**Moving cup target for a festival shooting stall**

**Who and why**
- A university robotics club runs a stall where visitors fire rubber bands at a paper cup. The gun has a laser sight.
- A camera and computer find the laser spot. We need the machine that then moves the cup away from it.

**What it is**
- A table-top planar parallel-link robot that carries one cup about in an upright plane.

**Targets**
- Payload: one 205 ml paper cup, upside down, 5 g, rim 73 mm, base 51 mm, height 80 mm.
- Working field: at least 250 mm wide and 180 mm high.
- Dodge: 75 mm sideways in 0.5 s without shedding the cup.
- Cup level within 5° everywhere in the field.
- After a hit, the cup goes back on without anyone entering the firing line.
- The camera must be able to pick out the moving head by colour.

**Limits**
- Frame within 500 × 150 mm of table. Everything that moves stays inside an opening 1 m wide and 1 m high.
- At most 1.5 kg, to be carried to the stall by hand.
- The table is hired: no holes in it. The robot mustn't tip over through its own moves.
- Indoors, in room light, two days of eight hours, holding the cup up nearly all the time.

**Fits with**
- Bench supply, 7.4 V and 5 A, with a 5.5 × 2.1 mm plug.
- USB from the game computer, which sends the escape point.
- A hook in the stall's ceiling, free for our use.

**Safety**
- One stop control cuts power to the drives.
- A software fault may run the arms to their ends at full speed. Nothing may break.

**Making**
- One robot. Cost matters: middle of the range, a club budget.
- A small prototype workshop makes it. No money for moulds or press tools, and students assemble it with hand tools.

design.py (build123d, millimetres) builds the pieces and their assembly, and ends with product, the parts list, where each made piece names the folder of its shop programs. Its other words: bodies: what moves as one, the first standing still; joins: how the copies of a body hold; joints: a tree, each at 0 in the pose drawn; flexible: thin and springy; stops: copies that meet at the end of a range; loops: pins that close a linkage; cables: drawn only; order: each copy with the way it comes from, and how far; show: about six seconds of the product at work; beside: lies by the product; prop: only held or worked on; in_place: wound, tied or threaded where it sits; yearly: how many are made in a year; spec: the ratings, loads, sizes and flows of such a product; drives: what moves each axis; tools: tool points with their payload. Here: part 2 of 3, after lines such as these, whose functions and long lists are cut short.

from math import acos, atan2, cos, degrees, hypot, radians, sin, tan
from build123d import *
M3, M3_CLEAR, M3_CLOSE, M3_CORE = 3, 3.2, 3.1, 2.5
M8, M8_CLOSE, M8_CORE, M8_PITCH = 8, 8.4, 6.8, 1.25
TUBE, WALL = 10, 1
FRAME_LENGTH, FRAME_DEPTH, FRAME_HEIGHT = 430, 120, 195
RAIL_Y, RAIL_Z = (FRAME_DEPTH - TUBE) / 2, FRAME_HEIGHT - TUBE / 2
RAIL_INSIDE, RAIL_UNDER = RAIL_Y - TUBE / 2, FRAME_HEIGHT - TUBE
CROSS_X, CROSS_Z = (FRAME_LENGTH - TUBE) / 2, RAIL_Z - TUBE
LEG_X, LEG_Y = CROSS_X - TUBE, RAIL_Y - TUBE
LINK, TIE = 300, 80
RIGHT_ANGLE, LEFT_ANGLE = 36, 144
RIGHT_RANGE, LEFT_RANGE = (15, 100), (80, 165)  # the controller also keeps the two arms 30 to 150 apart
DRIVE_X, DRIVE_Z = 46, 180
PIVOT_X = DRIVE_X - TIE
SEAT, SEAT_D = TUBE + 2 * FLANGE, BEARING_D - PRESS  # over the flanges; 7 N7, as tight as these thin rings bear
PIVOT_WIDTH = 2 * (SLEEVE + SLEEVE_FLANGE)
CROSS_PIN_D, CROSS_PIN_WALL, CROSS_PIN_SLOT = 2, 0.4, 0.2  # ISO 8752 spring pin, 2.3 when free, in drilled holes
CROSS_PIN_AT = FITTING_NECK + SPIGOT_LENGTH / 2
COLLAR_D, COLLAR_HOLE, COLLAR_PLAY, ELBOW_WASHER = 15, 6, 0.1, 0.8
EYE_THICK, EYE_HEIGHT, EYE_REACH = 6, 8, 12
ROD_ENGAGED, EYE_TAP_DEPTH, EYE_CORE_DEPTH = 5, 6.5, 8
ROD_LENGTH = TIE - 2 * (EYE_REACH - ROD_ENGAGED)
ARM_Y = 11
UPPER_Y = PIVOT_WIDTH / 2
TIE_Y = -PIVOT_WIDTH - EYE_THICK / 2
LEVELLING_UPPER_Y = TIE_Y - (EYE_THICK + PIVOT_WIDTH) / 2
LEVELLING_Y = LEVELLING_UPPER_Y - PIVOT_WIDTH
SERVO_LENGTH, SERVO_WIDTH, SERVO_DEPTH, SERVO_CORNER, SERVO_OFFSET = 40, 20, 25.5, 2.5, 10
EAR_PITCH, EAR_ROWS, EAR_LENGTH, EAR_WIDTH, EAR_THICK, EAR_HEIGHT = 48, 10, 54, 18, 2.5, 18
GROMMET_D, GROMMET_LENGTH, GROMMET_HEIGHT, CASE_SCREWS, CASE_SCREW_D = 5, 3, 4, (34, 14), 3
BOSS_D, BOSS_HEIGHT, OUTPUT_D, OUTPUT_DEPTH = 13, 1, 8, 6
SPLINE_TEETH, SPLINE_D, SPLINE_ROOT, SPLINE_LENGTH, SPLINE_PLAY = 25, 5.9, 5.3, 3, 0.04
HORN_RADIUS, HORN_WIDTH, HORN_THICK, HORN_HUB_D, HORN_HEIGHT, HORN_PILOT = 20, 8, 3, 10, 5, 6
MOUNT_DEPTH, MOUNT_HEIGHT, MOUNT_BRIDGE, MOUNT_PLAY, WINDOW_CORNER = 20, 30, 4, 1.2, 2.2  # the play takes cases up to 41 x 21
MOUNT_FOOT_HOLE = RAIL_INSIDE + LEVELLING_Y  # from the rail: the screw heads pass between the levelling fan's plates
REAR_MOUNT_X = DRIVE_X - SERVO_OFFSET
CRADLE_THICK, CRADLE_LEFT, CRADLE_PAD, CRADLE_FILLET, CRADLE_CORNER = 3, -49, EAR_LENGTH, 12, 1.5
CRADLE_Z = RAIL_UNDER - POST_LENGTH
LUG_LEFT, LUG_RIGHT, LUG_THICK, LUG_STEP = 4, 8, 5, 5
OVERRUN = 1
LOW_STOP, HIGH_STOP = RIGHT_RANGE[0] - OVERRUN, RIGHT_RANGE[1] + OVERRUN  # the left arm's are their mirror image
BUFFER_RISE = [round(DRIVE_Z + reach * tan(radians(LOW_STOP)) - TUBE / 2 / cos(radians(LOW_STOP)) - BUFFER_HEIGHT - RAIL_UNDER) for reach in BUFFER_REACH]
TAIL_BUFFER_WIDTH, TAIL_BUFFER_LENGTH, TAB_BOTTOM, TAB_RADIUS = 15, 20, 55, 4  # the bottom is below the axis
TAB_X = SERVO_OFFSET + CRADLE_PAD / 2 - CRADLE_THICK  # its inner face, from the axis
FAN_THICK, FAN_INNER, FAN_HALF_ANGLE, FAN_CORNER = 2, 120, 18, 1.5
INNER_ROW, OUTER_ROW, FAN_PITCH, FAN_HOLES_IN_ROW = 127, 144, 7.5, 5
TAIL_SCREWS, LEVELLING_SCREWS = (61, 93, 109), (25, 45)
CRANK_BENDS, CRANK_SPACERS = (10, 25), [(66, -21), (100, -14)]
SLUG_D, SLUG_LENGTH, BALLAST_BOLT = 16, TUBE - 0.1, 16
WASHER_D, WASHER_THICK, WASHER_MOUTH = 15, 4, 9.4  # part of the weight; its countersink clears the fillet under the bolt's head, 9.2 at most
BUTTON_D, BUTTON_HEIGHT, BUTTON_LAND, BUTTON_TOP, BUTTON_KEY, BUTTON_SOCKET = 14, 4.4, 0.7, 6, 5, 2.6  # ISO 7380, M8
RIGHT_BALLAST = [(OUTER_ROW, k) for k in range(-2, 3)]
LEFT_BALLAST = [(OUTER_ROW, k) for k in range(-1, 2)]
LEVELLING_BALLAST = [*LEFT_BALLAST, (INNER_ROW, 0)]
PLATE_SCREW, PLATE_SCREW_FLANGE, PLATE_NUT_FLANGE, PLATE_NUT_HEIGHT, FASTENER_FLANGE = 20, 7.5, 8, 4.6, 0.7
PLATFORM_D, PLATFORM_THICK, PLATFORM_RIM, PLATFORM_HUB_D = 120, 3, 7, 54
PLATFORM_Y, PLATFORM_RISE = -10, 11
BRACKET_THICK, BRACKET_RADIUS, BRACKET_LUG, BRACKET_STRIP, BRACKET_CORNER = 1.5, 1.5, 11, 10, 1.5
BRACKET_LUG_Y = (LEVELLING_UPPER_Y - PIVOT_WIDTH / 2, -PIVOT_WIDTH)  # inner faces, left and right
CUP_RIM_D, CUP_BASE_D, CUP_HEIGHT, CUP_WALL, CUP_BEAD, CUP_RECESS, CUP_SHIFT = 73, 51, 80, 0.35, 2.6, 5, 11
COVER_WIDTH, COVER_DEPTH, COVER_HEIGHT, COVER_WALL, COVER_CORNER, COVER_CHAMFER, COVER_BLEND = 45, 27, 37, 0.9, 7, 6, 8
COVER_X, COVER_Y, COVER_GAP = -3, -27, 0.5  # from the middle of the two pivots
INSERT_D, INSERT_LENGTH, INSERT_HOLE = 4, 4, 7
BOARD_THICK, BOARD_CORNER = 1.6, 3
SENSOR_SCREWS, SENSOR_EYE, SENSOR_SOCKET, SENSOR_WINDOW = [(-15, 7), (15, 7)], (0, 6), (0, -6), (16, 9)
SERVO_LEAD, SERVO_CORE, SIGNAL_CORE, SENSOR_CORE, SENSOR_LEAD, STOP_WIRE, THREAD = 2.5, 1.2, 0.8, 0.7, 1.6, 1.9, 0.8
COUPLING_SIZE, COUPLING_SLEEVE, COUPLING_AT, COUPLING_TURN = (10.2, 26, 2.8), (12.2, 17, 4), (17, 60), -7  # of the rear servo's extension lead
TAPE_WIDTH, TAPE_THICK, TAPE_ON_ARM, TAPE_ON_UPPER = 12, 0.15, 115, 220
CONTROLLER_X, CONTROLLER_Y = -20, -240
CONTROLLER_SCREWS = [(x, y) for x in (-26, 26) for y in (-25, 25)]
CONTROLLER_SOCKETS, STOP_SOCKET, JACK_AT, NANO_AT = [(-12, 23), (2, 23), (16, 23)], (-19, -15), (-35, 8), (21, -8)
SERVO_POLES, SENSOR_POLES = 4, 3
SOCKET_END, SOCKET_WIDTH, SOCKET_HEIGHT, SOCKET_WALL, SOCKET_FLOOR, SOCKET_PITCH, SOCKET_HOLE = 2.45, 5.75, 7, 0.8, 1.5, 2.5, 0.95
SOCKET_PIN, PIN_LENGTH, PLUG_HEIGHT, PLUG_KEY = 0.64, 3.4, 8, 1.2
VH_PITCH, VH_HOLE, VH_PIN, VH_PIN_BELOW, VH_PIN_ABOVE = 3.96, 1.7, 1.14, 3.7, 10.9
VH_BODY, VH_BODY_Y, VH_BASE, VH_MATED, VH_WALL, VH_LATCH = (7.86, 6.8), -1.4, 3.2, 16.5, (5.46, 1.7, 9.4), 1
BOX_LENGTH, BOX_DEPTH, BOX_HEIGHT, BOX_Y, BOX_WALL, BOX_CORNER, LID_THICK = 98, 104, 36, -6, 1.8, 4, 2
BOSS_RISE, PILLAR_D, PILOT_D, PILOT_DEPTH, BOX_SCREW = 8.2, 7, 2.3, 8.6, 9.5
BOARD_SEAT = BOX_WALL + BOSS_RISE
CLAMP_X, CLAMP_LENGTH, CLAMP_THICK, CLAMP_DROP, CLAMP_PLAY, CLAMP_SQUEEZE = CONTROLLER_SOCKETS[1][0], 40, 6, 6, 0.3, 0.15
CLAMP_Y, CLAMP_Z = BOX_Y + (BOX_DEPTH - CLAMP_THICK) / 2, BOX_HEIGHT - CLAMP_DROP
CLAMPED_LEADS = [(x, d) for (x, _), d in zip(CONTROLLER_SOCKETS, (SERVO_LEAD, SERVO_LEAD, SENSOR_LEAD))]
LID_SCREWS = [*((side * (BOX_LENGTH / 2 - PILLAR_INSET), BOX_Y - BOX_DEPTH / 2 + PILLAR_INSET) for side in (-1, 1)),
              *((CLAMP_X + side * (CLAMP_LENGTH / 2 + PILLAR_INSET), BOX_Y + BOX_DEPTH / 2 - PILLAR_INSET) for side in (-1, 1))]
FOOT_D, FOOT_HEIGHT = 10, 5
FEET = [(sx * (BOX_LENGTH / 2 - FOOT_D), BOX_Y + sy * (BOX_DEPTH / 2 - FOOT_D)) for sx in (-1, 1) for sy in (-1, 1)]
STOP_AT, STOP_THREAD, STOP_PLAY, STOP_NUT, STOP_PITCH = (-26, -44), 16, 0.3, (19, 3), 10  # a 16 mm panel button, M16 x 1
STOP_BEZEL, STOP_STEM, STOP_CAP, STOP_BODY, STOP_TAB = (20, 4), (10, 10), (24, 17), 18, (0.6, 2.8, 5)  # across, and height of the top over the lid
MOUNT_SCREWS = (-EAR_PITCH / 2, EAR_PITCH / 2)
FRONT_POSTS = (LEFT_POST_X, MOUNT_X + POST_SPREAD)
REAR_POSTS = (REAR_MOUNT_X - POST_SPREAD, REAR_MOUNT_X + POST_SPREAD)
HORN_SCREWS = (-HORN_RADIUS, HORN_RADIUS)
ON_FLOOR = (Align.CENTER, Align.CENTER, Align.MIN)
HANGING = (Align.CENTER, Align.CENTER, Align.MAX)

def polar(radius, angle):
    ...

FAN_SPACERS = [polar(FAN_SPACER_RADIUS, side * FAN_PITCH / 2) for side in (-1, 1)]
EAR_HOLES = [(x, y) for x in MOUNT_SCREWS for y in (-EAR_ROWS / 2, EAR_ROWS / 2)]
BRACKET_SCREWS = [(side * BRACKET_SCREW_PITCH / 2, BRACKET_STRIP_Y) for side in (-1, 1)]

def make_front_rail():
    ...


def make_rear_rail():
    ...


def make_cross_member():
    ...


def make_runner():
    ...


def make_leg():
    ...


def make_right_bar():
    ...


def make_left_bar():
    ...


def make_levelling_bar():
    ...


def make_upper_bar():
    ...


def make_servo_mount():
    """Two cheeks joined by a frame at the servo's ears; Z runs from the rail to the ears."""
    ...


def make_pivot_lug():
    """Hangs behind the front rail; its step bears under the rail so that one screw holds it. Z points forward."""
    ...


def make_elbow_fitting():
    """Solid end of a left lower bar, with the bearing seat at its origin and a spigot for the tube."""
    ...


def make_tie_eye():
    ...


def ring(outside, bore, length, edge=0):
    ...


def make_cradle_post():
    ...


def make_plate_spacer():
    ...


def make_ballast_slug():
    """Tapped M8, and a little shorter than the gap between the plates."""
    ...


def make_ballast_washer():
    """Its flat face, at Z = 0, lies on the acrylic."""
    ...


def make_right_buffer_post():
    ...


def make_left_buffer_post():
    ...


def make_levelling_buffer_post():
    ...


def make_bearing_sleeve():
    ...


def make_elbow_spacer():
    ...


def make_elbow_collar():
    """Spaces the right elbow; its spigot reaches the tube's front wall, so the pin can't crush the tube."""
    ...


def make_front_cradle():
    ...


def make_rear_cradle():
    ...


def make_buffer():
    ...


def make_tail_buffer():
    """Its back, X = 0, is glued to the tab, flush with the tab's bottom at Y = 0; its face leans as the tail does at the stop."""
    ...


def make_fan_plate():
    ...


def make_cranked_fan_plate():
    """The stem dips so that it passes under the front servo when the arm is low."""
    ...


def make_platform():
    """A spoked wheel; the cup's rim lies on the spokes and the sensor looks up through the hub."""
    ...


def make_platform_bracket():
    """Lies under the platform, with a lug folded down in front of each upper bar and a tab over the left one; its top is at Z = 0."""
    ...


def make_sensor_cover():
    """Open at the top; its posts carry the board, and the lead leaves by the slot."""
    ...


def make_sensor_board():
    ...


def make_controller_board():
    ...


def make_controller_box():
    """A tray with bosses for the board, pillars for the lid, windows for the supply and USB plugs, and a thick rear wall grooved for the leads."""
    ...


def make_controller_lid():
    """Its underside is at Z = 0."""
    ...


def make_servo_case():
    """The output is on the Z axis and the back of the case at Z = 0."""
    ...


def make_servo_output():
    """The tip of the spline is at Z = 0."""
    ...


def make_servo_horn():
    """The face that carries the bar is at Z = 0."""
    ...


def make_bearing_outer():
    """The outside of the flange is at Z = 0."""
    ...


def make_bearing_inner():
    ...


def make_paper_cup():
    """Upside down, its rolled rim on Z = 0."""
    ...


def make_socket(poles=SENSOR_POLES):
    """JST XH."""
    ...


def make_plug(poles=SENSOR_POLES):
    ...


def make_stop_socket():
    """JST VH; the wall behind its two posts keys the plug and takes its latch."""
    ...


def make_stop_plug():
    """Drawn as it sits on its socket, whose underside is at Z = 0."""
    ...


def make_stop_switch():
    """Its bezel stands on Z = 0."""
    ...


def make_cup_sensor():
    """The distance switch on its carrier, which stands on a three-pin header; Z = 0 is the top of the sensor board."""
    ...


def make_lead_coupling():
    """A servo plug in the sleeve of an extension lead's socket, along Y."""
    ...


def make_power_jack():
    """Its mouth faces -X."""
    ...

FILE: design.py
def make_pan_screw(length, d=M3, flange=0):
    """ISO 7045, M3, and the 2.9 tapping screw; with a flange, DIN 967."""
    with BuildPart() as screw:
        Cylinder(2.8, 2.4, align=ON_FLOOR)
        fillet(screw.edges().group_by(Axis.Z)[-1], 1.3)
        if flange:
            Cylinder(flange / 2, FASTENER_FLANGE, align=ON_FLOOR)
        Cylinder(d / 2, length, align=HANGING)
        with Locations((0, 0, 2.4)), PolarLocations(0, 2, angular_range=180):
            Box(3, 0.7, 1.4, align=HANGING, mode=Mode.SUBTRACT)
    return screw.part


def make_cap_screw(length, d=M3, head=5.5, key=2.5):
    """ISO 4762."""
    with BuildPart() as screw:
        Cylinder(head / 2, d, align=ON_FLOOR)
        chamfer(screw.edges().group_by(Axis.Z)[-1], d / 12)
        Cylinder(d / 2, length, align=HANGING)
        with BuildSketch(Plane.XY.offset(d)):
            RegularPolygon(key / 2, 6, major_radius=False)
        extrude(amount=-0.55 * d, mode=Mode.SUBTRACT)
    return screw.part


def make_ballast_bolt():
    """ISO 7380."""
    with BuildPart() as bolt:
        with BuildSketch(Plane.XZ):
            with BuildLine():
                Polyline((BUTTON_TOP / 2, BUTTON_HEIGHT), (0, BUTTON_HEIGHT), (0, 0), (BUTTON_D / 2, 0), (BUTTON_D / 2, BUTTON_LAND))
                RadiusArc((BUTTON_TOP / 2, BUTTON_HEIGHT), (BUTTON_D / 2, BUTTON_LAND), M8)
            make_face()
        revolve(axis=Axis.Z)
        Cylinder(M8 / 2, BALLAST_BOLT, align=HANGING)
        with BuildSketch(Plane.XY.offset(BUTTON_HEIGHT)):
            RegularPolygon(BUTTON_KEY / 2, 6, major_radius=False)
        extrude(amount=-BUTTON_SOCKET, mode=Mode.SUBTRACT)
    return bolt.part


def make_nut(thread, flats, height, collar=0, flange=0):
    """ISO 4032; with a collar, ISO 10511."""
    with BuildPart() as nut:
        with BuildSketch():
            RegularPolygon(flats / 2, 6, major_radius=False)
        extrude(amount=height)
        if collar:
            Cylinder(flats / 2 - 0.15, height + collar, align=ON_FLOOR)
        if flange:
            Cylinder(flange / 2, FASTENER_FLANGE, align=ON_FLOOR)
        Hole(thread / 2)
    return nut.part


def make_rod(d, length, align):
    with BuildPart() as rod:
        Cylinder(d / 2, length, align=align)
    return rod.part


def make_spring_pin():
    """ISO 8752, 2 x 10, as it sits in its hole."""
    with BuildPart() as pin:
        with BuildSketch():
            Circle(CROSS_PIN_D / 2)
            Circle(CROSS_PIN_D / 2 - CROSS_PIN_WALL, mode=Mode.SUBTRACT)
            Rectangle(CROSS_PIN_D, CROSS_PIN_SLOT, align=(Align.MIN, Align.CENTER), mode=Mode.SUBTRACT)
        extrude(amount=TUBE)
    return pin.part


def make_tape():
    """Wound round a bar along X, over the lead at the bar's upper front corner."""
    half = TUBE / 2
    near, far = half + SENSOR_LEAD / 2, half + 1.5 * SENSOR_LEAD  # sides of the lead
    with BuildPart() as tape:
        with BuildSketch(Plane.YZ):
            inside = Polygon((half, half), (-near, far), (-far, far), (-far, near), (-half, -half), (half, -half), align=None)
            offset(amount=TAPE_THICK)
            add(inside, mode=Mode.SUBTRACT)
        extrude(amount=TAPE_WIDTH / 2, both=True)
    return tape.part


def make_insert():
    with BuildPart() as insert:
        Cylinder(INSERT_D / 2, INSERT_LENGTH, align=HANGING)
        Hole(M3 / 2)
    return insert.part


# ---------------------------------------------------------------- places

FRONT, BACK, DOWN = Rot(90, 0, 0), Rot(-90, 0, 0), Rot(180, 0, 0)  # a part's +Z to the front, to the back, downward
SERVO_BACK = RAIL_INSIDE - MOUNT_DEPTH + EAR_HEIGHT


def along(point, angle):
    x, z = polar(LINK, angle)
    return point[0] + x, point[1] + z


def link(point, y, angle=0):
    """X along a link from the pivot at point (x, z), Y along the pivot."""
    return Pos(point[0], y, point[1]) * Rot(0, -angle, 0)


DRIVE, PIVOT = (DRIVE_X, DRIVE_Z), (PIVOT_X, DRIVE_Z)
RIGHT_ELBOW, INNER_ELBOW, OUTER_ELBOW = along(DRIVE, RIGHT_ANGLE), along(DRIVE, LEFT_ANGLE), along(PIVOT, LEFT_ANGLE)
RIGHT_TOP, LEFT_TOP = along(INNER_ELBOW, RIGHT_ANGLE), along(OUTER_ELBOW, RIGHT_ANGLE)

RIGHT_ARM, LEFT_ARM, LEVELLING_ARM = link(DRIVE, -ARM_Y, RIGHT_ANGLE), link(DRIVE, ARM_Y, LEFT_ANGLE), link(PIVOT, LEVELLING_Y, LEFT_ANGLE)
RIGHT_UPPER, LEFT_UPPER = link(RIGHT_ELBOW, UPPER_Y, LEFT_ANGLE), link(INNER_ELBOW, -UPPER_Y, RIGHT_ANGLE)
LEVELLING_UPPER = link(OUTER_ELBOW, LEVELLING_UPPER_Y, RIGHT_ANGLE)
RIGHT_FAN, LEFT_FAN, LEVELLING_FAN = (arm * Rot(0, 180, 0) for arm in (RIGHT_ARM, LEFT_ARM, LEVELLING_ARM))
CARRIER = Pos(RIGHT_TOP[0] - TIE / 2, 0, RIGHT_TOP[1] + PLATFORM_RISE)  # underside of the platform
SENSOR = CARRIER * Pos(COVER_X, COVER_Y, -TUBE - BOARD_THICK)  # underside of the sensor board
CUP = CARRIER * Pos(CUP_SHIFT, PLATFORM_Y, PLATFORM_THICK)
BOX = Pos(CONTROLLER_X, CONTROLLER_Y, FOOT_HEIGHT)
CONTROLLER, LID = BOX * Pos(0, 0, BOARD_SEAT + BOARD_THICK), BOX * Pos(0, 0, BOX_HEIGHT)  # top of the board, underside of the lid
STOP, STOP_HEADER = LID * Pos(*STOP_AT, LID_THICK) * Rot(0, 0, 90), CONTROLLER * Pos(*STOP_SOCKET)
COUPLING = Pos(*COUPLING_AT, COUPLING_SLEEVE[2] / 2) * Rot(0, 0, COUPLING_TURN)
SOCKETS = [SENSOR * Pos(*SENSOR_SOCKET) * DOWN, *(CONTROLLER * Pos(x, y) for x, y in CONTROLLER_SOCKETS)]
SENSOR_SOCKETS, SERVO_SOCKETS = SOCKETS[::3], SOCKETS[1:3]

# The two drives: Z runs from the rail along the output; the rear one is the front one turned half round
DRIVES = [Pos(DRIVE_X, 0, DRIVE_Z) * Rot(0, 0, turn) * BACK for turn in (0, 180)]
MOUNTS = [drive * Pos(SERVO_OFFSET, 0, -RAIL_INSIDE) for drive in DRIVES]
HUBS = [RIGHT_ARM * Pos(0, -TUBE / 2) * BACK, LEFT_ARM * Pos(0, TUBE / 2) * FRONT]
CORNERS = [(sx, sy) for sy in (-1, 1) for sx in (-1, 1)]
POSTS = [*((x, -RAIL_Y) for x in FRONT_POSTS), *((x, RAIL_Y) for x in REAR_POSTS)]
GROMMETS = [drive * Pos(SERVO_OFFSET - SERVO_LENGTH / 2 - GROMMET_LENGTH, 0, GROMMET_HEIGHT - SERVO_BACK) for drive in DRIVES]

# The feet of the buffers' posts on the cross members, and the bottoms of the cradles' tabs
BUFFER_FEET = [Pos(x, y, RAIL_UNDER) for x, y in ((CROSS_X, -ARM_Y), (-CROSS_X, ARM_Y), (-CROSS_X, LEVELLING_Y))]
TABS = [Pos(DRIVE_X, 0, DRIVE_Z) * Rot(0, 0, turn) * Pos(TAB_X, TAIL_BUFFER_WIDTH / 2 - ARM_Y, -TAB_BOTTOM) * FRONT for turn in (0, 180)]

# Bearing seats: the pivot, the plane, the copy that holds the outer rings, its body, and the body of the pin
SEATS = [
    (PIVOT, LEVELLING_Y, "Levelling bar-1", "levelling arm", "frame"),
    (OUTER_ELBOW, LEVELLING_Y, "Elbow fitting-2", "levelling arm", "tie"),
    (INNER_ELBOW, ARM_Y, "Elbow fitting-1", "left arm", "tie"),
    (RIGHT_ELBOW, UPPER_Y, "Upper bar-1", "right upper", "right arm"),
    (RIGHT_TOP, UPPER_Y, "Upper bar-1", "right upper", "platform"),
    (INNER_ELBOW, -UPPER_Y, "Upper bar-2", "left upper", "tie"),
    (RIGHT_TOP, -UPPER_Y, "Upper bar-2", "left upper", "platform"),
    (OUTER_ELBOW, LEVELLING_UPPER_Y, "Upper bar-3", "levelling upper", "tie"),
    (LEFT_TOP, LEVELLING_UPPER_Y, "Upper bar-3", "levelling upper", "platform"),
]
SEAT_SIDES = [link(at, y) * side for at, y, *_ in SEATS for side in (FRONT, BACK)]  # from the seat's middle outward
SPACER_SIDE = 4  # of these, the left arm's front, where the elbow spacer is the sleeve


def on_fan(fan, points, side):
    """Places in a fan's middle plane, with Z to the side given."""
    return [fan * Pos(r, 0, t) * side for r, t in points]


# Heads and nuts are turned so that the fans pass each other with 2.5 or more between them
FAN_FACE = TUBE / 2 + FAN_THICK
STRAIGHT_SCREWS = [*FAN_SPACERS, *((r, 0) for r in TAIL_SCREWS)]
FAN_SCREWS = [*on_fan(RIGHT_FAN, STRAIGHT_SCREWS, FRONT), *on_fan(LEFT_FAN, STRAIGHT_SCREWS, FRONT),
              *on_fan(LEVELLING_FAN, [*FAN_SPACERS, *CRANK_SPACERS], BACK), *on_fan(LEVELLING_FAN, [(r, 0) for r in LEVELLING_SCREWS], FRONT)]
FAN_POSTS = [*on_fan(RIGHT_FAN, FAN_SPACERS, BACK), *on_fan(LEFT_FAN, FAN_SPACERS, BACK), *on_fan(LEVELLING_FAN, [*FAN_SPACERS, *CRANK_SPACERS], BACK)]
BALLAST = [place for fan, holes, side in ((RIGHT_FAN, RIGHT_BALLAST, FRONT), (LEFT_FAN, LEFT_BALLAST, BACK), (LEVELLING_FAN, LEVELLING_BALLAST, FRONT))
           for place in on_fan(fan, [polar(row, k * FAN_PITCH) for row, k in holes], side)]

if __name__ == "__main__":
    cross_member, leg, mount, post, buffer = make_cross_member(), make_leg(), make_servo_mount(), make_cradle_post(), make_buffer()
    runner = make_runner()
    case, output, horn = make_servo_case(), make_servo_output(), make_servo_horn()
    upper_bar, fitting, eye = make_upper_bar(), make_elbow_fitting(), make_tie_eye()
    outer_ring, inner_ring, sleeve = make_bearing_outer(), make_bearing_inner(), make_bearing_sleeve()
    plate, cranked_plate, spacer, slug = make_fan_plate(), make_cranked_fan_plate(), make_plate_spacer(), make_ballast_slug()
    pan = {length: make_pan_screw(length) for length in (6, 8, 10, 14, 16, 20, 25, 35)}
    pin = {length: make_cap_screw(length) for length in (20, 35, 40, 45)}
    nut, lock_nut = make_nut(M3, 5.5, 2.4), make_nut(M3, 5.5, 2.4, 1.6)
    plate_screw, plate_nut = make_pan_screw(PLATE_SCREW, flange=PLATE_SCREW_FLANGE), make_nut(M3, 5.5, PLATE_NUT_HEIGHT - 1.6, 1.6, PLATE_NUT_FLANGE)
    bolt, washer, box_screw = make_ballast_bolt(), make_ballast_washer(), make_pan_screw(BOX_SCREW, 2.9)
    spring_pin, foot, insert, tape = make_spring_pin(), make_rod(FOOT_D, FOOT_HEIGHT, HANGING), make_insert(), make_tape()
    socket, plug, servo_socket, servo_plug, tail_buffer = make_socket(), make_plug(), make_socket(SERVO_POLES), make_plug(SERVO_POLES), make_tail_buffer()

    # Middles of the bolts through two tubes at the corners, Z toward the head
    corner_bolts = [
        *(Pos(sx * LEG_X, sy * RAIL_INSIDE, RAIL_Z) * Rot(-90 * sy, 0, 0) for sx, sy in CORNERS),
        *(Pos(sx * CROSS_X, sy * RAIL_Y, RAIL_UNDER) for sx, sy in CORNERS),
        *(Pos(sx * (CROSS_X - TUBE / 2), sy * LEG_Y, CROSS_Z) * Rot(0, 90 * sx, 0) for sx, sy in CORNERS),
        *(Pos(sx * (CROSS_X - TUBE / 2), sy * LEG_Y, TUBE / 2) * Rot(0, 90 * sx, 0) for sx, sy in CORNERS),  # through the runners
    ]
    eyes = [link(OUTER_ELBOW, TIE_Y), link(INNER_ELBOW, TIE_Y, 180)]
    half = PIVOT_WIDTH / 2
    lock_nuts = [(OUTER_ELBOW, TIE_Y + EYE_THICK / 2), (INNER_ELBOW, ARM_Y + half), (RIGHT_ELBOW, UPPER_Y + half),
                 (RIGHT_TOP, UPPER_Y + half), (LEFT_TOP, LEVELLING_UPPER_Y + half)]

    assembly = Compound(children=[
        Pos(0, -RAIL_Y, RAIL_Z) * make_front_rail(),  # Front rail-1
        Pos(0, RAIL_Y, RAIL_Z) * make_rear_rail(),  # Rear rail-1
        *[Pos(side * CROSS_X, 0, CROSS_Z) * Rot(0, 0, 90 * side) * cross_member for side in (-1, 1)],  # Cross member
        *[link((sx * LEG_X, 0), sy * LEG_Y, 90) * leg for sx, sy in CORNERS],  # Leg
        *[Pos(side * CROSS_X, 0, TUBE / 2) * Rot(0, 0, 90) * runner for side in (-1, 1)],  # Runner
        *[place * Pos(0, 0, TUBE) * pan[25] for place in corner_bolts],  # Corner screw
        *[place * DOWN * Pos(0, 0, TUBE) * lock_nut for place in corner_bolts],  # Frame nut
        *[place * mount for place in MOUNTS],  # Servo mount
        *[place * Pos(x, DRIVE_Z - RAIL_Z, -TUBE) * DOWN * pan[16] for place in MOUNTS for x in MOUNT_SCREWS],  # Rail screw
        link(PIVOT, LUG_THICK - RAIL_INSIDE) * FRONT * make_pivot_lug(),  # Pivot lug-1
        Pos(PIVOT_X, -FRAME_DEPTH / 2, RAIL_Z) * FRONT * pan[14],  # Lug screw-1
        Pos(0, -RAIL_Y, CRADLE_Z - CRADLE_THICK) * make_front_cradle(),  # Front cradle-1
        Pos(REAR_MOUNT_X, RAIL_Y, CRADLE_Z - CRADLE_THICK) * Rot(0, 0, 180) * make_rear_cradle(),  # Rear cradle-1
        *[Pos(x, y, CRADLE_Z) * post for x, y in POSTS],  # Cradle post
        *[Pos(x, y, FRAME_HEIGHT) * pan[35] for x, y in POSTS],  # Post screw
        *[place * Pos(x, MOUNT_HEIGHT / 2 + CRADLE_THICK, MOUNT_FOOT_HOLE) * BACK * pan[8] for place in MOUNTS for x in MOUNT_SCREWS],  # Short screw
        BUFFER_FEET[0] * make_right_buffer_post(),  # Right buffer post-1
        BUFFER_FEET[1] * make_left_buffer_post(),  # Left buffer post-1
        BUFFER_FEET[2] * make_levelling_buffer_post(),  # Levelling buffer post-1
        *[place * DOWN * Pos(0, 0, TUBE) * pan[16] for place in BUFFER_FEET],  # Buffer screw
        *[place * Pos(0, 0, rise) * buffer for place, rise in zip(BUFFER_FEET, BUFFER_RISE)],  # Buffer
        *[place * tail_buffer for place in TABS],  # Tail buffer
        *[place * Pos(0, 0, -SERVO_BACK) * case for place in DRIVES],  # Servo case
        *[place * Pos(x, y, MOUNT_DEPTH + EAR_THICK) * pan[8] for place in MOUNTS for x, y in EAR_HOLES],  # Short screw
        *[place * Pos(0, 0, SPLINE_LENGTH - HORN_HEIGHT) * output for place in HUBS],  # Servo output
        *[place * horn for place in HUBS],  # Servo horn
        *[place * pan[6] for place in HUBS],  # Spline screw
        *[place * Pos(x, 0, TUBE) * pan[14] for place in HUBS for x in HORN_SCREWS],  # Horn screw
        RIGHT_ARM * make_right_bar(),  # Right bar-1
        LEFT_ARM * make_left_bar(),  # Left bar-1
        LEVELLING_ARM * make_levelling_bar(),  # Levelling bar-1
        *[place * upper_bar for place in (RIGHT_UPPER, LEFT_UPPER, LEVELLING_UPPER)],  # Upper bar
        *[arm * Pos(LINK, 0) * FRONT * fitting for arm in (LEFT_ARM, LEVELLING_ARM)],  # Elbow fitting
        *[arm * Pos(LINK - CROSS_PIN_AT, TUBE / 2) * FRONT * spring_pin for arm in (LEFT_ARM, LEVELLING_ARM)],  # Spring pin
        RIGHT_ARM * Pos(LINK, TUBE / 2) * FRONT * make_elbow_collar(),  # Elbow collar-1
        *[place * Pos(0, 0, SEAT / 2) * outer_ring for place in SEAT_SIDES],  # Bearing outer
        *[place * Pos(0, 0, SEAT / 2) * inner_ring for place in SEAT_SIDES],  # Bearing inner
        *[place * sleeve for k, place in enumerate(SEAT_SIDES) if k != SPACER_SIDE],  # Bearing sleeve
        SEAT_SIDES[SPACER_SIDE] * make_elbow_spacer(),  # Elbow spacer-1
        link(PIVOT, LEVELLING_Y + half) * BACK * pin[20],  # Base pin-1
        link(OUTER_ELBOW, LEVELLING_Y - half) * FRONT * pin[40],  # Elbow pin-1
        link(RIGHT_ELBOW, -ARM_Y - TUBE / 2) * FRONT * ring(COLLAR_D, M3_CLEAR, ELBOW_WASHER),  # Elbow washer-1
        link(RIGHT_ELBOW, -ARM_Y - TUBE / 2 - ELBOW_WASHER) * FRONT * pin[35],  # Pin-1
        link(RIGHT_TOP, BRACKET_LUG_Y[1] - BRACKET_THICK) * FRONT * pin[35],  # Top pin-1
        link(INNER_ELBOW, TIE_Y - EYE_THICK / 2) * FRONT * pin[45],  # Long pin-1
        link(LEFT_TOP, BRACKET_LUG_Y[0] - BRACKET_THICK) * FRONT * pin[20],  # Short pin-1
        *[link(at, y) * BACK * lock_nut for at, y in lock_nuts],  # Lock nut
        *[place * FRONT * eye for place in eyes],  # Tie eye
        eyes[1] * Pos(EYE_REACH - ROD_ENGAGED, 0) * Rot(0, -90, 0) * make_rod(M3, ROD_LENGTH, HANGING),  # Tie rod-1
        *[place * Pos(EYE_REACH, 0) * Rot(0, 90, 0) * nut for place in eyes],  # Jam nut
        *[fan * Pos(0, y) * FRONT * plate for fan in (RIGHT_FAN, LEFT_FAN) for y in (-TUBE / 2, FAN_FACE)],  # Fan plate
        *[LEVELLING_FAN * Pos(0, y) * FRONT * cranked_plate for y in (-TUBE / 2, FAN_FACE)],  # Cranked fan plate
        *[place * Pos(0, 0, -TUBE / 2) * spacer for place in FAN_POSTS],  # Plate spacer
        *[place * Pos(0, 0, FAN_FACE) * plate_screw for place in FAN_SCREWS],  # Plate screw
        *[place * DOWN * Pos(0, 0, FAN_FACE) * plate_nut for place in FAN_SCREWS],  # Plate nut
        *[place * Pos(0, 0, TUBE / 2) * slug for place in BALLAST],  # Ballast slug
        *[place * Pos(0, 0, FAN_FACE) * washer for place in BALLAST],  # Ballast washer
        *[place * Pos(0, 0, FAN_FACE + WASHER_THICK) * bolt for place in BALLAST],  # Ballast bolt
        CARRIER * make_platform_bracket(),  # Platform bracket-1
        CARRIER * Pos(0, PLATFORM_Y) * make_platform(),  # Platform-1
        *[CARRIER * Pos(x, y, PLATFORM_THICK) * pan[10] for x, y in BRACKET_SCREWS],  # Bracket screw
        *[CARRIER * Pos(x, y, -BRACKET_THICK) * DOWN * lock_nut for x, y in BRACKET_SCREWS],  # Frame nut
        CARRIER * Pos(COVER_X, COVER_Y, -COVER_GAP - COVER_HEIGHT) * make_sensor_cover(),  # Sensor cover-1
        SENSOR * make_sensor_board(),  # Sensor board-1
        SENSOR * Pos(*SENSOR_EYE, BOARD_THICK) * make_cup_sensor(),  # Cup sensor-1
        *[SENSOR * Pos(x, y) * insert for x, y in SENSOR_SCREWS],  # Insert
        *[SENSOR * Pos(x, y, BOARD_THICK) * spacer for x, y in SENSOR_SCREWS],  # Plate spacer
        *[SENSOR * Pos(x, y, BOARD_THICK + TUBE + PLATFORM_THICK) * pan[20] for x, y in SENSOR_SCREWS],  # Board screw
        *[bar * Pos(x, 0) * tape for bar, x in ((RIGHT_ARM, TAPE_ON_ARM), (RIGHT_UPPER, TAPE_ON_UPPER))],  # Tape
        CUP * make_paper_cup(),  # Paper cup-1
        COUPLING * make_lead_coupling(),  # Lead coupling-1
        BOX * make_controller_box(),  # Controller box-1
        LID * make_controller_lid(),  # Controller lid-1
        CONTROLLER * Pos(0, 0, -BOARD_THICK) * make_controller_board(),  # Controller board-1
        *[CONTROLLER * Pos(x, y) * box_screw for x, y in CONTROLLER_SCREWS],  # Box screw
        *[LID * Pos(x, y, LID_THICK) * box_screw for x, y in LID_SCREWS],  # Box screw
        *[BOX * Pos(x, y) * foot for x, y in FEET],  # Foot
        STOP * make_stop_switch(),  # Stop switch-1
        LID * Pos(*STOP_AT) * DOWN * make_nut(STOP_THREAD, *STOP_NUT),  # Panel nut-1
        CONTROLLER * Pos(*JACK_AT) * make_power_jack(),  # Power jack-1
        *[place * socket for place in SENSOR_SOCKETS],  # Socket
        *[place * Pos(0, 0, SOCKET_FLOOR) * plug for place in SENSOR_SOCKETS],  # Plug
        *[place * servo_socket for place in SERVO_SOCKETS],  # Servo socket
        *[place * Pos(0, 0, SOCKET_FLOOR) * servo_plug for place in SERVO_SOCKETS],  # Servo plug
        STOP_HEADER * make_stop_socket(),  # Stop socket-1
        STOP_HEADER * make_stop_plug(),  # Stop plug-1
    ])


# ---------------------------------------------------------------- product

def copies(piece, first, last=None):
    return [f"{piece}-{k}" for k in range(first, (last or first) + 1)]


def made(folder, material, finish):
    return {"folder": folder, "material": material, "finish": finish}


def thread(end, x=0, male=False, d=M3, pitch=0.5):
    """From Z = 0 to end."""
    return {"male": male, "d": d, "pitch": pitch, "from": [x, 0, 0], "to": [x, 0, end]}


def at(place, x=0, y=0, z=0):
    return list((place * Pos(x, y, z)).position)


def hinge(name, on, moves, point, y, **more):
    return {"name": name, "type": "hinge", "on": on, "moves": moves, "at": [point[0], y, point[1]], "axis": AXIS, **more}


def put(names, way=None, travel=40):
    names = [names] if isinstance(names, str) else names
    return {"put": names, "from": way, "travel": travel} if way else {"put": names}


def sleeve_in(side):
    """The copy that is the sleeve of one of SEAT_SIDES."""
    return "Elbow spacer-1" if side == SPACER_SIDE else f"Bearing sleeve-{side + (side < SPACER_SIDE)}"


def bearing_steps(*seats):
    """The bearings of these seats, counted from 1, are pressed home; then their sleeves are slipped in with retaining compound."""
    faces = [([2 * k - 2 + back for k in seats], way) for back, way in enumerate((FORE, AFT))]
    return [*(put([f"Bearing {ring}-{side + 1}" for side in sides for ring in ("outer", "inner")], way, 10) for sides, way in faces),
            *(put([sleeve_in(side) for side in sides], way, 15) for sides, way in faces)]


def opposite(way):
    return [-v for v in way]


def bolt_steps(screws, nuts, head_side):
    return [put(screws, head_side), put(nuts, opposite(head_side), 20)]


def corner_steps(bolts, head_side):
    return bolt_steps([f"Corner screw-{k}" for k in bolts], [f"Frame nut-{k}" for k in bolts], head_side)

def fan_steps(plates, spacers, screws, ballast, head_side, bolt_side, arm_angle):
    """The screws pass one plate and take the spacers and the other plate; the slugs slide in from the rim of the finished fan."""
    back, rim = opposite(head_side), in_plane(arm_angle + 180)
    return [put(plates[0], head_side), put(copies("Plate screw", *screws), head_side), put(copies("Plate spacer", *spacers), back), put(plates[1], back),
            put(copies("Plate nut", *screws), back), put(copies("Ballast slug", *ballast), rim),
            put(copies("Ballast washer", *ballast), bolt_side), put(copies("Ballast bolt", *ballast), bolt_side)]


def fan_copies(plates, spacers, screws, ballast, *_):
    return [*plates, *copies("Plate spacer", *spacers), *copies("Plate screw", *screws), *copies("Plate nut", *screws),
            *copies("Ballast slug", *ballast), *copies("Ballast washer", *ballast), *copies("Ballast bolt", *ballast)]


def drive_steps(k, cradle, inside, outside, tail_side):
    """Mount, cradle, tail buffer, servo and horn on one rail; the servo's lead goes through the window first and is laid into its slot."""
    pair = (2 * k - 1, 2 * k)
    return [put(f"Servo mount-{k}", inside), put(copies("Rail screw", *pair), outside), put(cradle, BELOW), put(copies("Short screw", *pair), BELOW),
            put(copies("Cradle post", *pair), outside), put(copies("Post screw", *pair), ABOVE, 50), put(f"Tail buffer-{k}", tail_side),
            put([f"Servo case-{k}", f"Servo output-{k}"], inside), put(copies("Short screw", 4 * k + 1, 4 * k + 4), inside),
            put(f"Servo horn-{k}", inside), put(f"Spline screw-{k}", inside)]


def bearing_copies(body):
    """The outer rings in a body's seats, and the inner rings and sleeves on its pins."""
    names = []
    for k, (*_, seat_body, pin_body) in enumerate(SEATS, 1):
        if seat_body == body:
            names += copies("Bearing outer", 2 * k - 1, 2 * k)
        if pin_body == body:
            names += [*copies("Bearing inner", 2 * k - 1, 2 * k), sleeve_in(2 * k - 2), sleeve_in(2 * k - 1)]
    return names


def in_plane(angle):
    x, z = polar(1, angle)
    return [x, 0, z]


def lead(d, finish, first_way, last_way, *points):
    """A cable through (body, point) pairs; between its ends it runs from the point before toward the point after."""
    spots = [Vector(*point) for _, point in points]
    ways = [first_way, *(list((b - a).normalized() + (c - b).normalized()) for a, b, c in zip(spots, spots[1:], spots[2:])), last_way]
    return {"d": d, "finish": finish, "through": [[body, list(point), way] for (body, point), way in zip(points, ways)]}


def twisted(d, poles, first_way, last_way, *points):
    """A lead's cores, laid round one path and spread to the poles of a plug at each end; poles: each core's diameter, finish and bearing in the lay."""
    middle = lead(d, None, first_way, last_way, *points)["through"]
    cores = []
    for pole, (core_d, finish, bearing) in enumerate(poles):
        through = []
        for k, (body, point, way) in enumerate(middle):
            across = Plane(point, x_dir=Vector(*way).cross(Vector(1, 2, 1)), z_dir=way)
            core = across.from_local_coords(polar((d - core_d) / 2, bearing + 60 * k))
            if k in (0, len(middle) - 1):
                core = Vector(*point) + Vector((pole - (len(poles) - 1) / 2) * SOCKET_PITCH * (1 if k else -1), 0, 0)
            through.append([body, list(core), way])
        cores.append({"d": core_d, "finish": finish, "through": through})
    return cores


def fixed(*points):
    return [("frame", point) for point in points]


def wound(body, bar, *stations):
    """The sensor lead wound on a bar: how far along it, and at which corner of the tube."""
    reach = TUBE / 2 + SENSOR_LEAD
    return [(body, at(bar, x, y * reach, z * reach)) for x, y, z in stations]


def to_controller(k):
    """From the table up through the clamp in the box's rear wall, and down into plug k."""
    x, d = CLAMPED_LEADS[k - 1]
    clamp = BOX * Pos(x, CLAMP_Y, CLAMP_Z - d * (1 - CLAMP_SQUEEZE) / 2)
    plug_top = SOCKETS[k] * Pos(0, 0, SOCKET_FLOOR + PLUG_HEIGHT)
    floor = d - clamp.position.Z
    return fixed(*(at(clamp, 0, y, z) for y, z in ((84, floor), (64, floor + 1), (46, floor + 9), (28, -8), (14, -1), (4, 0), (-4, 0), (-10, 1), (-17, -1))), at(plug_top))


def stop_wire(side):
    """From a tab of the stop button to a pole of its plug: 135 long and looped in the front of the box, so that the lid can be laid beside it."""
    tab, pole = STOP * Pos(-side * STOP_PITCH / 2, -STOP_TAB[1] / 2, 1 - STOP_BODY - STOP_TAB[2]), STOP_HEADER * Pos(side * VH_PITCH / 2, 0, VH_MATED)
    loop = [at(pole, *point) for point in ((0, 0, 0), (0, -1.8, 4.3), (0, -6, 6))]
    for (x, y, z), radius, angles in (((-9, -22, 33), 10 - 2 * side, (225, 270)), ((22, -41, 27), 9 + 2 * side, (90, 45, 0, -45, -90))):
        loop += [at(BOX, x + polar(radius, angle)[0], y + polar(radius, angle)[1], z) for angle in angles]
    return lead(STOP_WIRE, "red plastic", RIGHTWARD, BELOW, *fixed(at(tab), at(tab, 0, -14), *loop[::-1]))


def pose(x, z, seconds):
    middle, spread = degrees(atan2(z, x)), degrees(acos(hypot(x, z) / (2 * LINK)))
    return {"move": {"A1": round(middle - spread - RIGHT_ANGLE, 1), "A2": round(middle + spread - LEFT_ANGLE, 1)}, "seconds": seconds}


AXIS = FORE = [0, -1, 0]
AFT, ABOVE, BELOW, LEFTWARD, RIGHTWARD = [0, 1, 0], [0, 0, 1], [0, 0, -1], [-1, 0, 0], [1, 0, 0]
UP_THE_LEFT_ARM = in_plane(LEFT_ANGLE)
RIGHT_FAN_PARTS = (copies("Fan plate", 1, 2), (1, 2), (1, 5), (1, 5), FORE, FORE, RIGHT_ANGLE)
LEFT_FAN_PARTS = (copies("Fan plate", 3, 4), (3, 4), (6, 10), (6, 8), FORE, AFT, LEFT_ANGLE)
LEVELLING_FAN_PARTS = (copies("Cranked fan plate", 1, 2)[::-1], (5, 8), (11, 14), (9, 11), AFT, FORE, LEFT_ANGLE)
STEM_SCREWS, STEM_NUTS = copies("Plate screw", 15, 16), copies("Plate nut", 15, 16)  # of the levelling fan, as is the weight in the inner row
A1_STOPS = [angle - RIGHT_ANGLE for angle in (LOW_STOP, HIGH_STOP)]
A2_STOPS = [angle - LEFT_ANGLE for angle in (LEFT_RANGE[0] - OVERRUN, LEFT_RANGE[1] + OVERRUN)]
TUBE_ALLOY, BLOCK_ALLOY, SHEET_ALLOY = "aluminium 6063-T6", "aluminium 6061-T6", "aluminium 5052-H32"
SERVO = "standard low-profile digital servo 40 x 20 x 25.5 with position feedback wire, metal gears 280:1, 7.4 V 2.5 A, 1.5 N m"
SERVO_CORES = [(SIGNAL_CORE, "white plastic", 90), (SERVO_CORE, "red plastic", 0), (SERVO_CORE, "black plastic", 180), (SIGNAL_CORE, "white plastic", 270)]
SENSOR_CORES = [(SENSOR_CORE, "#58a868 plastic", 0), (SENSOR_CORE, "white plastic", 120), (SENSOR_CORE, "white plastic", 240)]
BOARD_SOCKETS = ["Socket-2", *copies("Servo socket", 1, 2), "Stop socket-1", "Power jack-1"]
BOARD_PLUGS = ["Plug-2", *copies("Servo plug", 1, 2), "Stop plug-1"]
BUFFER_POSTS = ["Right buffer post-1", "Left buffer post-1", "Levelling buffer post-1"]
SENSOR_PLUG = SOCKETS[0] * Pos(0, 0, SOCKET_FLOOR + PLUG_HEIGHT)
BEARING = "flanged ball bearing MF74ZZ 4 x 7 x 2.5"

product = {
    "name": "Laser-dodging target on a planar parallel linkage",
    "yearly": 1,
    "pieces": {
        "Front rail": made("front_rail", TUBE_ALLOY, "aluminium"),
        "Rear rail": made("rear_rail", TUBE_ALLOY, "aluminium"),
        "Cross member": made("cross_member", TUBE_ALLOY, "aluminium"),
        "Leg": made("leg", TUBE_ALLOY, "aluminium"),
        "Runner": made("runner", TUBE_ALLOY, "aluminium"),
        "Right bar": made("right_bar", TUBE_ALLOY, "aluminium"),
        "Left bar": made("left_bar", TUBE_ALLOY, "aluminium"),
        "Levelling bar": made("levelling_bar", TUBE_ALLOY, "aluminium"),
        "Upper bar": made("upper_bar", TUBE_ALLOY, "aluminium"),
        "Servo mount": made("servo_mount", BLOCK_ALLOY, "aluminium"),
        "Pivot lug": made("pivot_lug", BLOCK_ALLOY, "aluminium"),
        "Elbow fitting": made("elbow_fitting", BLOCK_ALLOY, "aluminium"),
        "Tie eye": made("tie_eye", BLOCK_ALLOY, "aluminium"),
        "Elbow collar": made("elbow_collar", BLOCK_ALLOY, "aluminium"),
        "Cradle post": made("cradle_post", BLOCK_ALLOY, "aluminium"),
        "Right buffer post": made("right_buffer_post", BLOCK_ALLOY, "aluminium"),
        "Left buffer post": made("left_buffer_post", BLOCK_ALLOY, "aluminium"),
        "Levelling buffer post": made("levelling_buffer_post", BLOCK_ALLOY, "aluminium"),
        "Buffer": made("buffer", "foam", "light grey plastic"),
        "Tail buffer": made("tail_buffer", "foam", "light grey plastic"),
        "Plate spacer": made("plate_spacer", "acetal (POM)", "white plastic"),
        "Ballast slug": made("ballast_slug", "free-cutting steel 11SMnPb30", "zinc steel"),
        "Ballast washer": made("ballast_washer", "free-cutting steel 11SMnPb30", "zinc steel"),
        "Bearing sleeve": made("bearing_sleeve", "brass C360", "brass"),
        "Elbow spacer": made("elbow_spacer", "brass C360", "brass"),
        "Front cradle": made("front_cradle", SHEET_ALLOY, "aluminium"),
        "Rear cradle": made("rear_cradle", SHEET_ALLOY, "aluminium"),
        "Platform bracket": made("platform_bracket", SHEET_ALLOY, "aluminium"),
        "Fan plate": made("fan_plate", "acrylic", "clear"),
        "Cranked fan plate": made("cranked_fan_plate", "acrylic", "clear"),
        "Platform": made("platform", "MDF", "MDF"),
        "Sensor cover": made("sensor_cover", "PLA", "#1558c8 plastic"),
        "Sensor board": made("sensor_board", "FR4", "green plastic"),
        "Controller board": made("controller_board", "FR4", "green plastic"),
        "Controller box": made("controller_box", "PETG", "grey plastic"),
        "Controller lid": made("controller_lid", "PETG", "grey plastic"),
        "Servo case": {"bought": SERVO, "finish": "black plastic", "grams": 48},
        "Servo output": {"bought": SERVO, "finish": "steel", "material": "steel", "grams": 3, "threads": [thread(-OUTPUT_DEPTH)]},
        "Servo horn": {"bought": "aluminium double servo horn 25T, M3 holes 40 apart", "finish": "aluminium", "material": "aluminium", "grams": 3,
                       "threads": [thread(-HORN_THICK, x) for x in HORN_SCREWS]},
        "Bearing outer": {"bought": BEARING, "finish": "steel", "material": "steel", "grams": 0.28},
        "Bearing inner": {"bought": BEARING, "finish": "steel", "material": "steel", "grams": 0.1},
        "Paper cup": {"bought": "paper cup 205 ml, 73 x 80", "finish": "white plastic", "material": "card", "grams": 4.5, "prop": True},
        "Socket": {"bought": "JST XH header B3B-XH-A, 3 A", "finish": "white plastic", "grams": 0.3},
        "Plug": {"bought": "JST XH plug XHP-3, 3 A", "finish": "white plastic", "grams": 0.3},
        "Servo socket": {"bought": "JST XH header B4B-XH-A, 3 A", "finish": "white plastic", "grams": 0.4},
        "Servo plug": {"bought": "JST XH plug XHP-4, 3 A", "finish": "white plastic", "grams": 0.4},
        "Stop socket": {"bought": "JST VH header B2P-VH, 10 A", "finish": "white plastic", "grams": 0.6},
        "Stop plug": {"bought": "JST VH plug VHR-2N, keyed and latched, 10 A", "finish": "white plastic", "grams": 0.8},
        "Cup sensor": {"bought": "infrared distance switch Sharp GP2Y0D815Z0F on Pololu carrier 2465, 5 to 150 mm, 5 V 5 mA", "finish": "black plastic", "grams": 1.5},
        "Lead coupling": {"bought": "keyed four-pole servo plug and extension socket, 3 A", "finish": "black plastic", "grams": 1},
        "Stop switch": {"bought": "latching mushroom stop button for 16 mm panel holes, one break contact, 30 V 6 A", "finish": "red plastic", "grams": 12,
                        "threads": [thread(-STOP_BODY / 2, male=True, d=STOP_THREAD, pitch=1)]},
        "Panel nut": {"bought": "panel nut M16 x 1", "finish": "black plastic", "grams": 0.5, "threads": [thread(STOP_NUT[1], d=STOP_THREAD, pitch=1)]},
        "Power jack": {"bought": "DC power jack PJ-102AH, 5.5 x 2.1, supply socket 7.4 V 5 A", "finish": "black plastic", "grams": 2},
        "Tape": {"bought": "clear adhesive tape, 12 wide", "finish": "clear", "grams": 0.1, "flexible": True},
        "Spring pin": {"bought": "slotted spring pin ISO 8752, 2 x 10", "finish": "blackened steel", "material": "spring steel", "grams": 0.15},
        # M3 screws and pins are drawn to 0.3 N m, 500 N, less than half of what dents a tube's wall; those in tapped metal take medium thread-locker
        "Corner screw": {"bought": "ISO7045 M3x25"},
        "Rail screw": {"bought": "ISO7045 M3x16"},
        "Lug screw": {"bought": "ISO7045 M3x14"},
        "Post screw": {"bought": "ISO7045 M3x35"},
        "Short screw": {"bought": "ISO7045 M3x8"},
        "Spline screw": {"bought": "ISO7045 M3x6"},
        "Horn screw": {"bought": "ISO7045 M3x14"},
        "Buffer screw": {"bought": "ISO7045 M3x16"},
        "Box screw": {"bought": f"TAPPING 2.9x{BOX_SCREW}"},
        "Bracket screw": {"bought": "ISO7045 M3x10"},
        "Board screw": {"bought": "ISO7045 M3x20"},
        "Short pin": {"bought": "ISO4762 M3x20", "finish": "stainless steel"},
        "Base pin": {"bought": "ISO4762 M3x20", "finish": "stainless steel"},
        "Top pin": {"bought": "ISO4762 M3x35", "finish": "stainless steel"},
        "Pin": {"bought": "ISO4762 M3x35", "finish": "stainless steel"},
        "Elbow pin": {"bought": "ISO4762 M3x40", "finish": "stainless steel"},
        "Long pin": {"bought": "ISO4762 M3x45", "finish": "stainless steel"},
        "Elbow washer": {"bought": f"large flat washer {M3_CLEAR} x {COLLAR_D} x {ELBOW_WASHER}", "finish": "zinc steel", "material": "steel", "grams": 1.1},
        "Frame nut": {"bought": "ISO10511 M3"},
        "Jam nut": {"bought": "ISO4032 M3"},
        "Lock nut": {"bought": "ISO10511 M3"},
        # On the acrylic: snug and a twelfth of a turn, 250 N, which is 7 MPa under the flanges; the tip passes the nylon by 1.4
        "Plate screw": {"bought": f"pan head screw with flange DIN 967, M3 x {PLATE_SCREW}", "finish": "zinc steel", "material": "steel", "grams": 1.4,
                        "threads": [thread(-PLATE_SCREW, male=True)]},
        "Plate nut": {"bought": "nylon-insert flange nut M3, flange 8", "finish": "zinc steel", "material": "steel", "grams": 0.6, "threads": [thread(PLATE_NUT_HEIGHT)]},
        # 1 N m, 630 N, which is 6 MPa on the acrylic under the washer and 5 under the slug, with a plastic-safe locker in the slug's thread
        "Ballast bolt": {"bought": f"ISO7380 M8x{BALLAST_BOLT}", "finish": "stainless steel"},
        "Tie rod": {"bought": f"ROD M3x{ROD_LENGTH}"},
        "Insert": {"bought": "INSERT M3x4"},
        "Foot": {"bought": "FOOT 10x5"},
    },
    "bodies": {
        "frame": ["Front rail-1"],
        "right arm": ["Right bar-1", "Servo output-1", "Servo horn-1", "Spline screw-1", *copies("Horn screw", 1, 2), *fan_copies(*RIGHT_FAN_PARTS),
                      "Tape-1", "Elbow collar-1", "Elbow washer-1", "Pin-1", "Lock nut-3", *bearing_copies("right arm")],
        "left arm": ["Left bar-1", "Servo output-2", "Servo horn-2", "Spline screw-2", *copies("Horn screw", 3, 4), *fan_copies(*LEFT_FAN_PARTS),
                     "Elbow fitting-1", "Spring pin-1", *bearing_copies("left arm")],
        "levelling arm": ["Levelling bar-1", "Elbow fitting-2", "Spring pin-2", *fan_copies(*LEVELLING_FAN_PARTS), *STEM_SCREWS, *STEM_NUTS,
                          "Ballast slug-12", "Ballast washer-12", "Ballast bolt-12", *bearing_copies("levelling arm")],
        "tie": ["Tie rod-1", *copies("Tie eye", 1, 2), *copies("Jam nut", 1, 2), "Elbow pin-1", "Long pin-1", *copies("Lock nut", 1, 2), *bearing_copies("tie")],
        "right upper": ["Upper bar-1", "Tape-2", *bearing_copies("right upper")],
        "left upper": ["Upper bar-2", *bearing_copies("left upper")],
        "levelling upper": ["Upper bar-3", *bearing_copies("levelling upper")],
        "platform": ["Platform bracket-1", "Platform-1", *copies("Bracket screw", 1, 2), *copies("Frame nut", 17, 18), "Sensor cover-1", "Sensor board-1", "Cup sensor-1",
                     *copies("Insert", 1, 2), *copies("Plate spacer", 9, 10), *copies("Board screw", 1, 2), "Socket-1", "Plug-1", "Paper cup-1",
                     "Top pin-1", "Short pin-1", *copies("Lock nut", 4, 5), *bearing_copies("platform")],
    },
    "joins": [
        *([f"Bearing outer-{2 * k + side}", seat[2], "press"] for k, seat in enumerate(SEATS) for side in (1, 2)),
        *([sleeve_in(side), f"Bearing inner-{side + 1}", "glue"] for side in range(len(SEAT_SIDES))),
        *(join for k, bar in ((1, "Left bar-1"), (2, "Levelling bar-1"))
          for join in ([f"Elbow fitting-{k}", bar, "glue"], [f"Spring pin-{k}", bar, "press"], [f"Spring pin-{k}", f"Elbow fitting-{k}", "press"])),
        *([name, "Sensor cover-1", "press"] for name in copies("Insert", 1, 2)),  # knurled and melted in
        *([f"Buffer-{k}", post, "glue"] for k, post in enumerate(BUFFER_POSTS, 1)),  # with contact adhesive
        ["Tail buffer-1", "Front cradle-1", "glue"], ["Tail buffer-2", "Rear cradle-1", "glue"],
        ["Tape-1", "Right bar-1", "glue"], ["Tape-2", "Upper bar-1", "glue"],
        *([name, "Controller box-1", "glue"] for name in copies("Foot", 1, len(FEET))),
        ["Socket-1", "Sensor board-1", "solder"], ["Cup sensor-1", "Sensor board-1", "solder"],
        *([name, "Controller board-1", "solder"] for name in BOARD_SOCKETS),
        *([plug, socket, "press"] for plug, socket in zip(["Plug-1", *BOARD_PLUGS], ["Socket-1", *BOARD_SOCKETS])),  # held by the contacts and a latch
        ["Paper cup-1", "Platform-1", "rests"],  # a hit knocks it off; it is listed with the platform
    ],
    "beside": ["Controller box-1", *copies("Foot", 1, len(FEET)), "Lead coupling-1"],
    "joints": [
        hinge("A1", "frame", "right arm", DRIVE, -ARM_Y, range=A1_STOPS),
        hinge("A2", "frame", "left arm", DRIVE, ARM_Y, range=A2_STOPS),
        hinge("levelling pivot", "frame", "levelling arm", PIVOT, LEVELLING_Y),
        hinge("right elbow", "right arm", "right upper", RIGHT_ELBOW, UPPER_Y),
        hinge("tie pivot", "left arm", "tie", INNER_ELBOW, ARM_Y),
        hinge("inner elbow", "tie", "left upper", INNER_ELBOW, -UPPER_Y),
        hinge("outer elbow", "tie", "levelling upper", OUTER_ELBOW, LEVELLING_UPPER_Y),
        hinge("platform pivot", "left upper", "platform", RIGHT_TOP, -UPPER_Y),
    ],
    "stops": [
        {"joint": "A1", "at": A1_STOPS[0], "between": ["Right bar-1", "Buffer-1"]},
        {"joint": "A1", "at": A1_STOPS[1], "between": ["Right bar-1", "Tail buffer-1"]},
        {"joint": "A2", "at": A2_STOPS[0], "between": ["Left bar-1", "Tail buffer-2"]},
        {"joint": "A2", "at": A2_STOPS[1], "between": ["Left bar-1", "Buffer-2"]},
    ],
    "loops": [
        {"between": ["levelling arm", "tie"], "at": at(link(OUTER_ELBOW, LEVELLING_Y)), "axis": AXIS},
        {"between": ["right upper", "platform"], "at": at(link(RIGHT_TOP, UPPER_Y)), "axis": AXIS},
        {"between": ["levelling upper", "platform"], "at": at(link(LEFT_TOP, LEVELLING_UPPER_Y)), "axis": AXIS},
    ],
    "drives": [{"joint": f"A{k}", "by": [f"Servo case-{k}", f"Servo output-{k}"], "rated": 0.5, "peak": 1.5, "speed": 360, "brake": False} for k in (1, 2)],
    "tools": [{"on": "Platform-1", "at": at(CARRIER, 0, PLATFORM_Y, PLATFORM_THICK), "payload_kg": 0.005}],
    # Supply: a bench unit of 7.4 V, 5 A on the controller's power jack J1, behind the resettable fuse F1, which holds 2 A and trips at 3.8.
    # Servo rail, 7.4 V, 1.7 A at rated torque, 4.7 A for the moment of a start: from F1 by socket J5 and two wires of 0.75 mm2 through the latching stop button, which cuts both drives.
    #   Servo A1, 0.83 A rated, 2.5 A stalled: driver and potentiometer in its case; pulses from pin 22, angle to pin 26; socket J2; the first red lead, 2 x 0.33 and 2 x 0.08 mm2.
    #   Servo A2, likewise: pulses from pin 21, angle to pin 25; socket J3; the second red lead, and a white, red and black extension.
    #   Their poles are pulse, plus, ground and angle. The angle is the potentiometer's wiper, 0 to 3.3 V, which the Nano reads to 0.3 degrees.
    #   Each has a resettable fuse of its own, F2 and F3, which holds 1 A and trips at 1.8: it lets a dodge pass, and cuts off a blocked servo or a chafed lead.
    #   There are no brakes: without power an arm sinks on to either of its buffers, or stays where friction holds it. A servo is limp until its first pulse, and gets none
    #   while the rail is off or the Nano resets (R7, R8). On the computer's start command the Nano reads both angles, sends them as the first set points, and moves off at 30 degrees a second.
    # Logic rail, 5 V, 0.1 A: the Arduino Nano's regulator, fed ahead of the stop button; pin 20 reads the servo rail to learn of a stop.
    #   Cup sensor and its lamp, 10 mA: pin 19, low while the cup is there; socket J4; three twisted cores of 0.05 mm2, signal green.
    # The web camera belongs to the computer, which sends the escape point to the Nano's USB socket.
    "cables": [
        lead(SERVO_LEAD, "red plastic", LEFTWARD, BELOW, *fixed(
            at(GROMMETS[0]), (26, -47, 180), (23, -54, 180), (25, -62, 179), (32, -68, 173), (33, -70, 160), (25, -68, 141), (21, -68, 118), (15, -68, 95), (17, -68, 75),
            (24, -68, 53), (20, -70, 33), (8, -75, 15), (0, -85, 6), (-9, -98, 3)), *to_controller(1)),
        lead(SERVO_LEAD, "red plastic", RIGHTWARD, FORE, *fixed(
            at(GROMMETS[1]), (66, 47, 180), (69, 54, 180), (66, 62, 179), (57, 67, 176), (36, 68, 166), (-3, 68, 118), (-24, 68, 84), (-22, 74, 61), (-2, 88, 34), (15, 94, 13),
            (19, 85, 3), at(COUPLING, 0, COUPLING_SIZE[1] / 2))),
        *twisted(SERVO_LEAD, SERVO_CORES, FORE, BELOW,
                 *fixed(at(COUPLING, 0, -COUPLING_SIZE[1] / 2), (11, 33, 1.5), (8, 12, 1.5), (8, -14, 1.5), (5, -38, 1.5), (2, -58, 1.5), (0, -88, 1.5)), *to_controller(2)),
        stop_wire(-1), stop_wire(1),
        *twisted(SENSOR_LEAD, SENSOR_CORES, BELOW, BELOW,
                 *[("platform", at(SENSOR_PLUG, x, 0, z)) for x, z in ((0, 0), (4, 7), (11, 8), (22, 2), (32, -1))],
                 *[("platform", at(link(RIGHT_TOP, y), x, 0, z)) for x, y, z in ((3, -42, -11), (16, -30, -17))],
                 *wound("right upper", RIGHT_UPPER, (265, -1.3, 1), (235, -1, 1), (205, -1, 1), (180, -1, -1), (155, 1, -1), (135, 1.2, 0.3), (118, 1.5, 1.6)),
                 ("right upper", (195, 48, 387)), ("right upper", (206, 84, 348)), ("right arm", (223, 62, 330)), ("right arm", (230, 20, 319)),
                 *wound("right arm", RIGHT_ARM, (220, 1.2, -0.3), (202, 1, -1), (180, -1, -1), (158, -1, 1), (130, -1, 1), (100, -1, 1), (76, -1.3, 1)),
                 *fixed((106, -45, 207), (103, -62, 193), (92, -66, 171), (72, -68, 138), (57, -68, 112), (44, -68, 92), (33, -70, 62), (25, -75, 26), (15, -84, 9), (7, -97, 3)),
                 *to_controller(3)),
        # The slack thread on which the cup dangles when it is shot off goes on up to a hook overhead; only its end is drawn
        lead(THREAD, "white", ABOVE, ABOVE, *[("platform", at(CUP, x, y, CUP_HEIGHT + z)) for x, y, z in (
            (0, 0, -CUP_RECESS), (-3, 0, 2), (-10, 0, 6), (-18, 0, 3), (-25, 8, 1), (-29, 8, -6), (-30, 2, -12), (-28, -4, -6), (-23, -2, 4), (-19, 0, 27), (-20, 0, 62))]),
    ],
    "order": [
        {"group": "levelling arm", "steps": [put("Levelling bar-1"), put("Elbow fitting-2", UP_THE_LEFT_ARM), put("Spring pin-2", FORE),
                                             *bearing_steps(1, 2), *fan_steps(*LEVELLING_FAN_PARTS), *bolt_steps(STEM_SCREWS, STEM_NUTS, FORE),
                                             put("Ballast slug-12", in_plane(LEFT_ANGLE - 45), 80), put("Ballast washer-12", FORE), put("Ballast bolt-12", FORE)]},
        {"group": "right arm", "steps": [put("Right bar-1"), *fan_steps(*RIGHT_FAN_PARTS)]},
        {"group": "left arm", "steps": [put("Left bar-1"), put("Elbow fitting-1", UP_THE_LEFT_ARM), put("Spring pin-1", FORE),
                                        *bearing_steps(3), *fan_steps(*LEFT_FAN_PARTS)]},
        {"group": "right upper", "steps": [put("Upper bar-1"), *bearing_steps(4, 5)]},
        {"group": "left upper", "steps": [put("Upper bar-2"), *bearing_steps(6, 7)]},
        {"group": "levelling upper", "steps": [put("Upper bar-3"), *bearing_steps(8, 9)]},
        {"group": "tie", "steps": [put("Tie rod-1"), put("Jam nut-1", LEFTWARD), put("Jam nut-2", RIGHTWARD), put("Tie eye-1", LEFTWARD), put("Tie eye-2", RIGHTWARD)]},
        {"group": "sensor", "steps": [put("Sensor board-1"), put("Cup sensor-1", ABOVE), put("Socket-1", BELOW), put("Plug-1", BELOW)]},
        {"group": "platform", "steps": [
            put("Sensor cover-1"), put(copies("Insert", 1, 2), ABOVE), put("@sensor", ABOVE), put(copies("Plate spacer", 9, 10), ABOVE),
            put("Platform-1", ABOVE), put(copies("Board screw", 1, 2), ABOVE),
            put("Platform bracket-1", BELOW, 60), put(copies("Bracket screw", 1, 2), ABOVE), put(copies("Frame nut", 17, 18), BELOW, 50)]},
        {"group": "rear half", "steps": [put("Rear rail-1"), *drive_steps(2, "Rear cradle-1", FORE, AFT, RIGHTWARD),
                                         put("@left arm", FORE, 80), put(copies("Horn screw", 3, 4), FORE)]},
        {"group": "board", "steps": [put("Controller board-1"), put(BOARD_SOCKETS, ABOVE)]},
        {"group": "lid", "steps": [put("Controller lid-1"), put("Stop switch-1", ABOVE), put("Panel nut-1", BELOW)]},
        {"group": "controller", "steps": [put("Controller box-1"), put(copies("Foot", 1, len(FEET)), BELOW), put("@board", ABOVE), put(copies("Box screw", 1, 4), ABOVE)]},
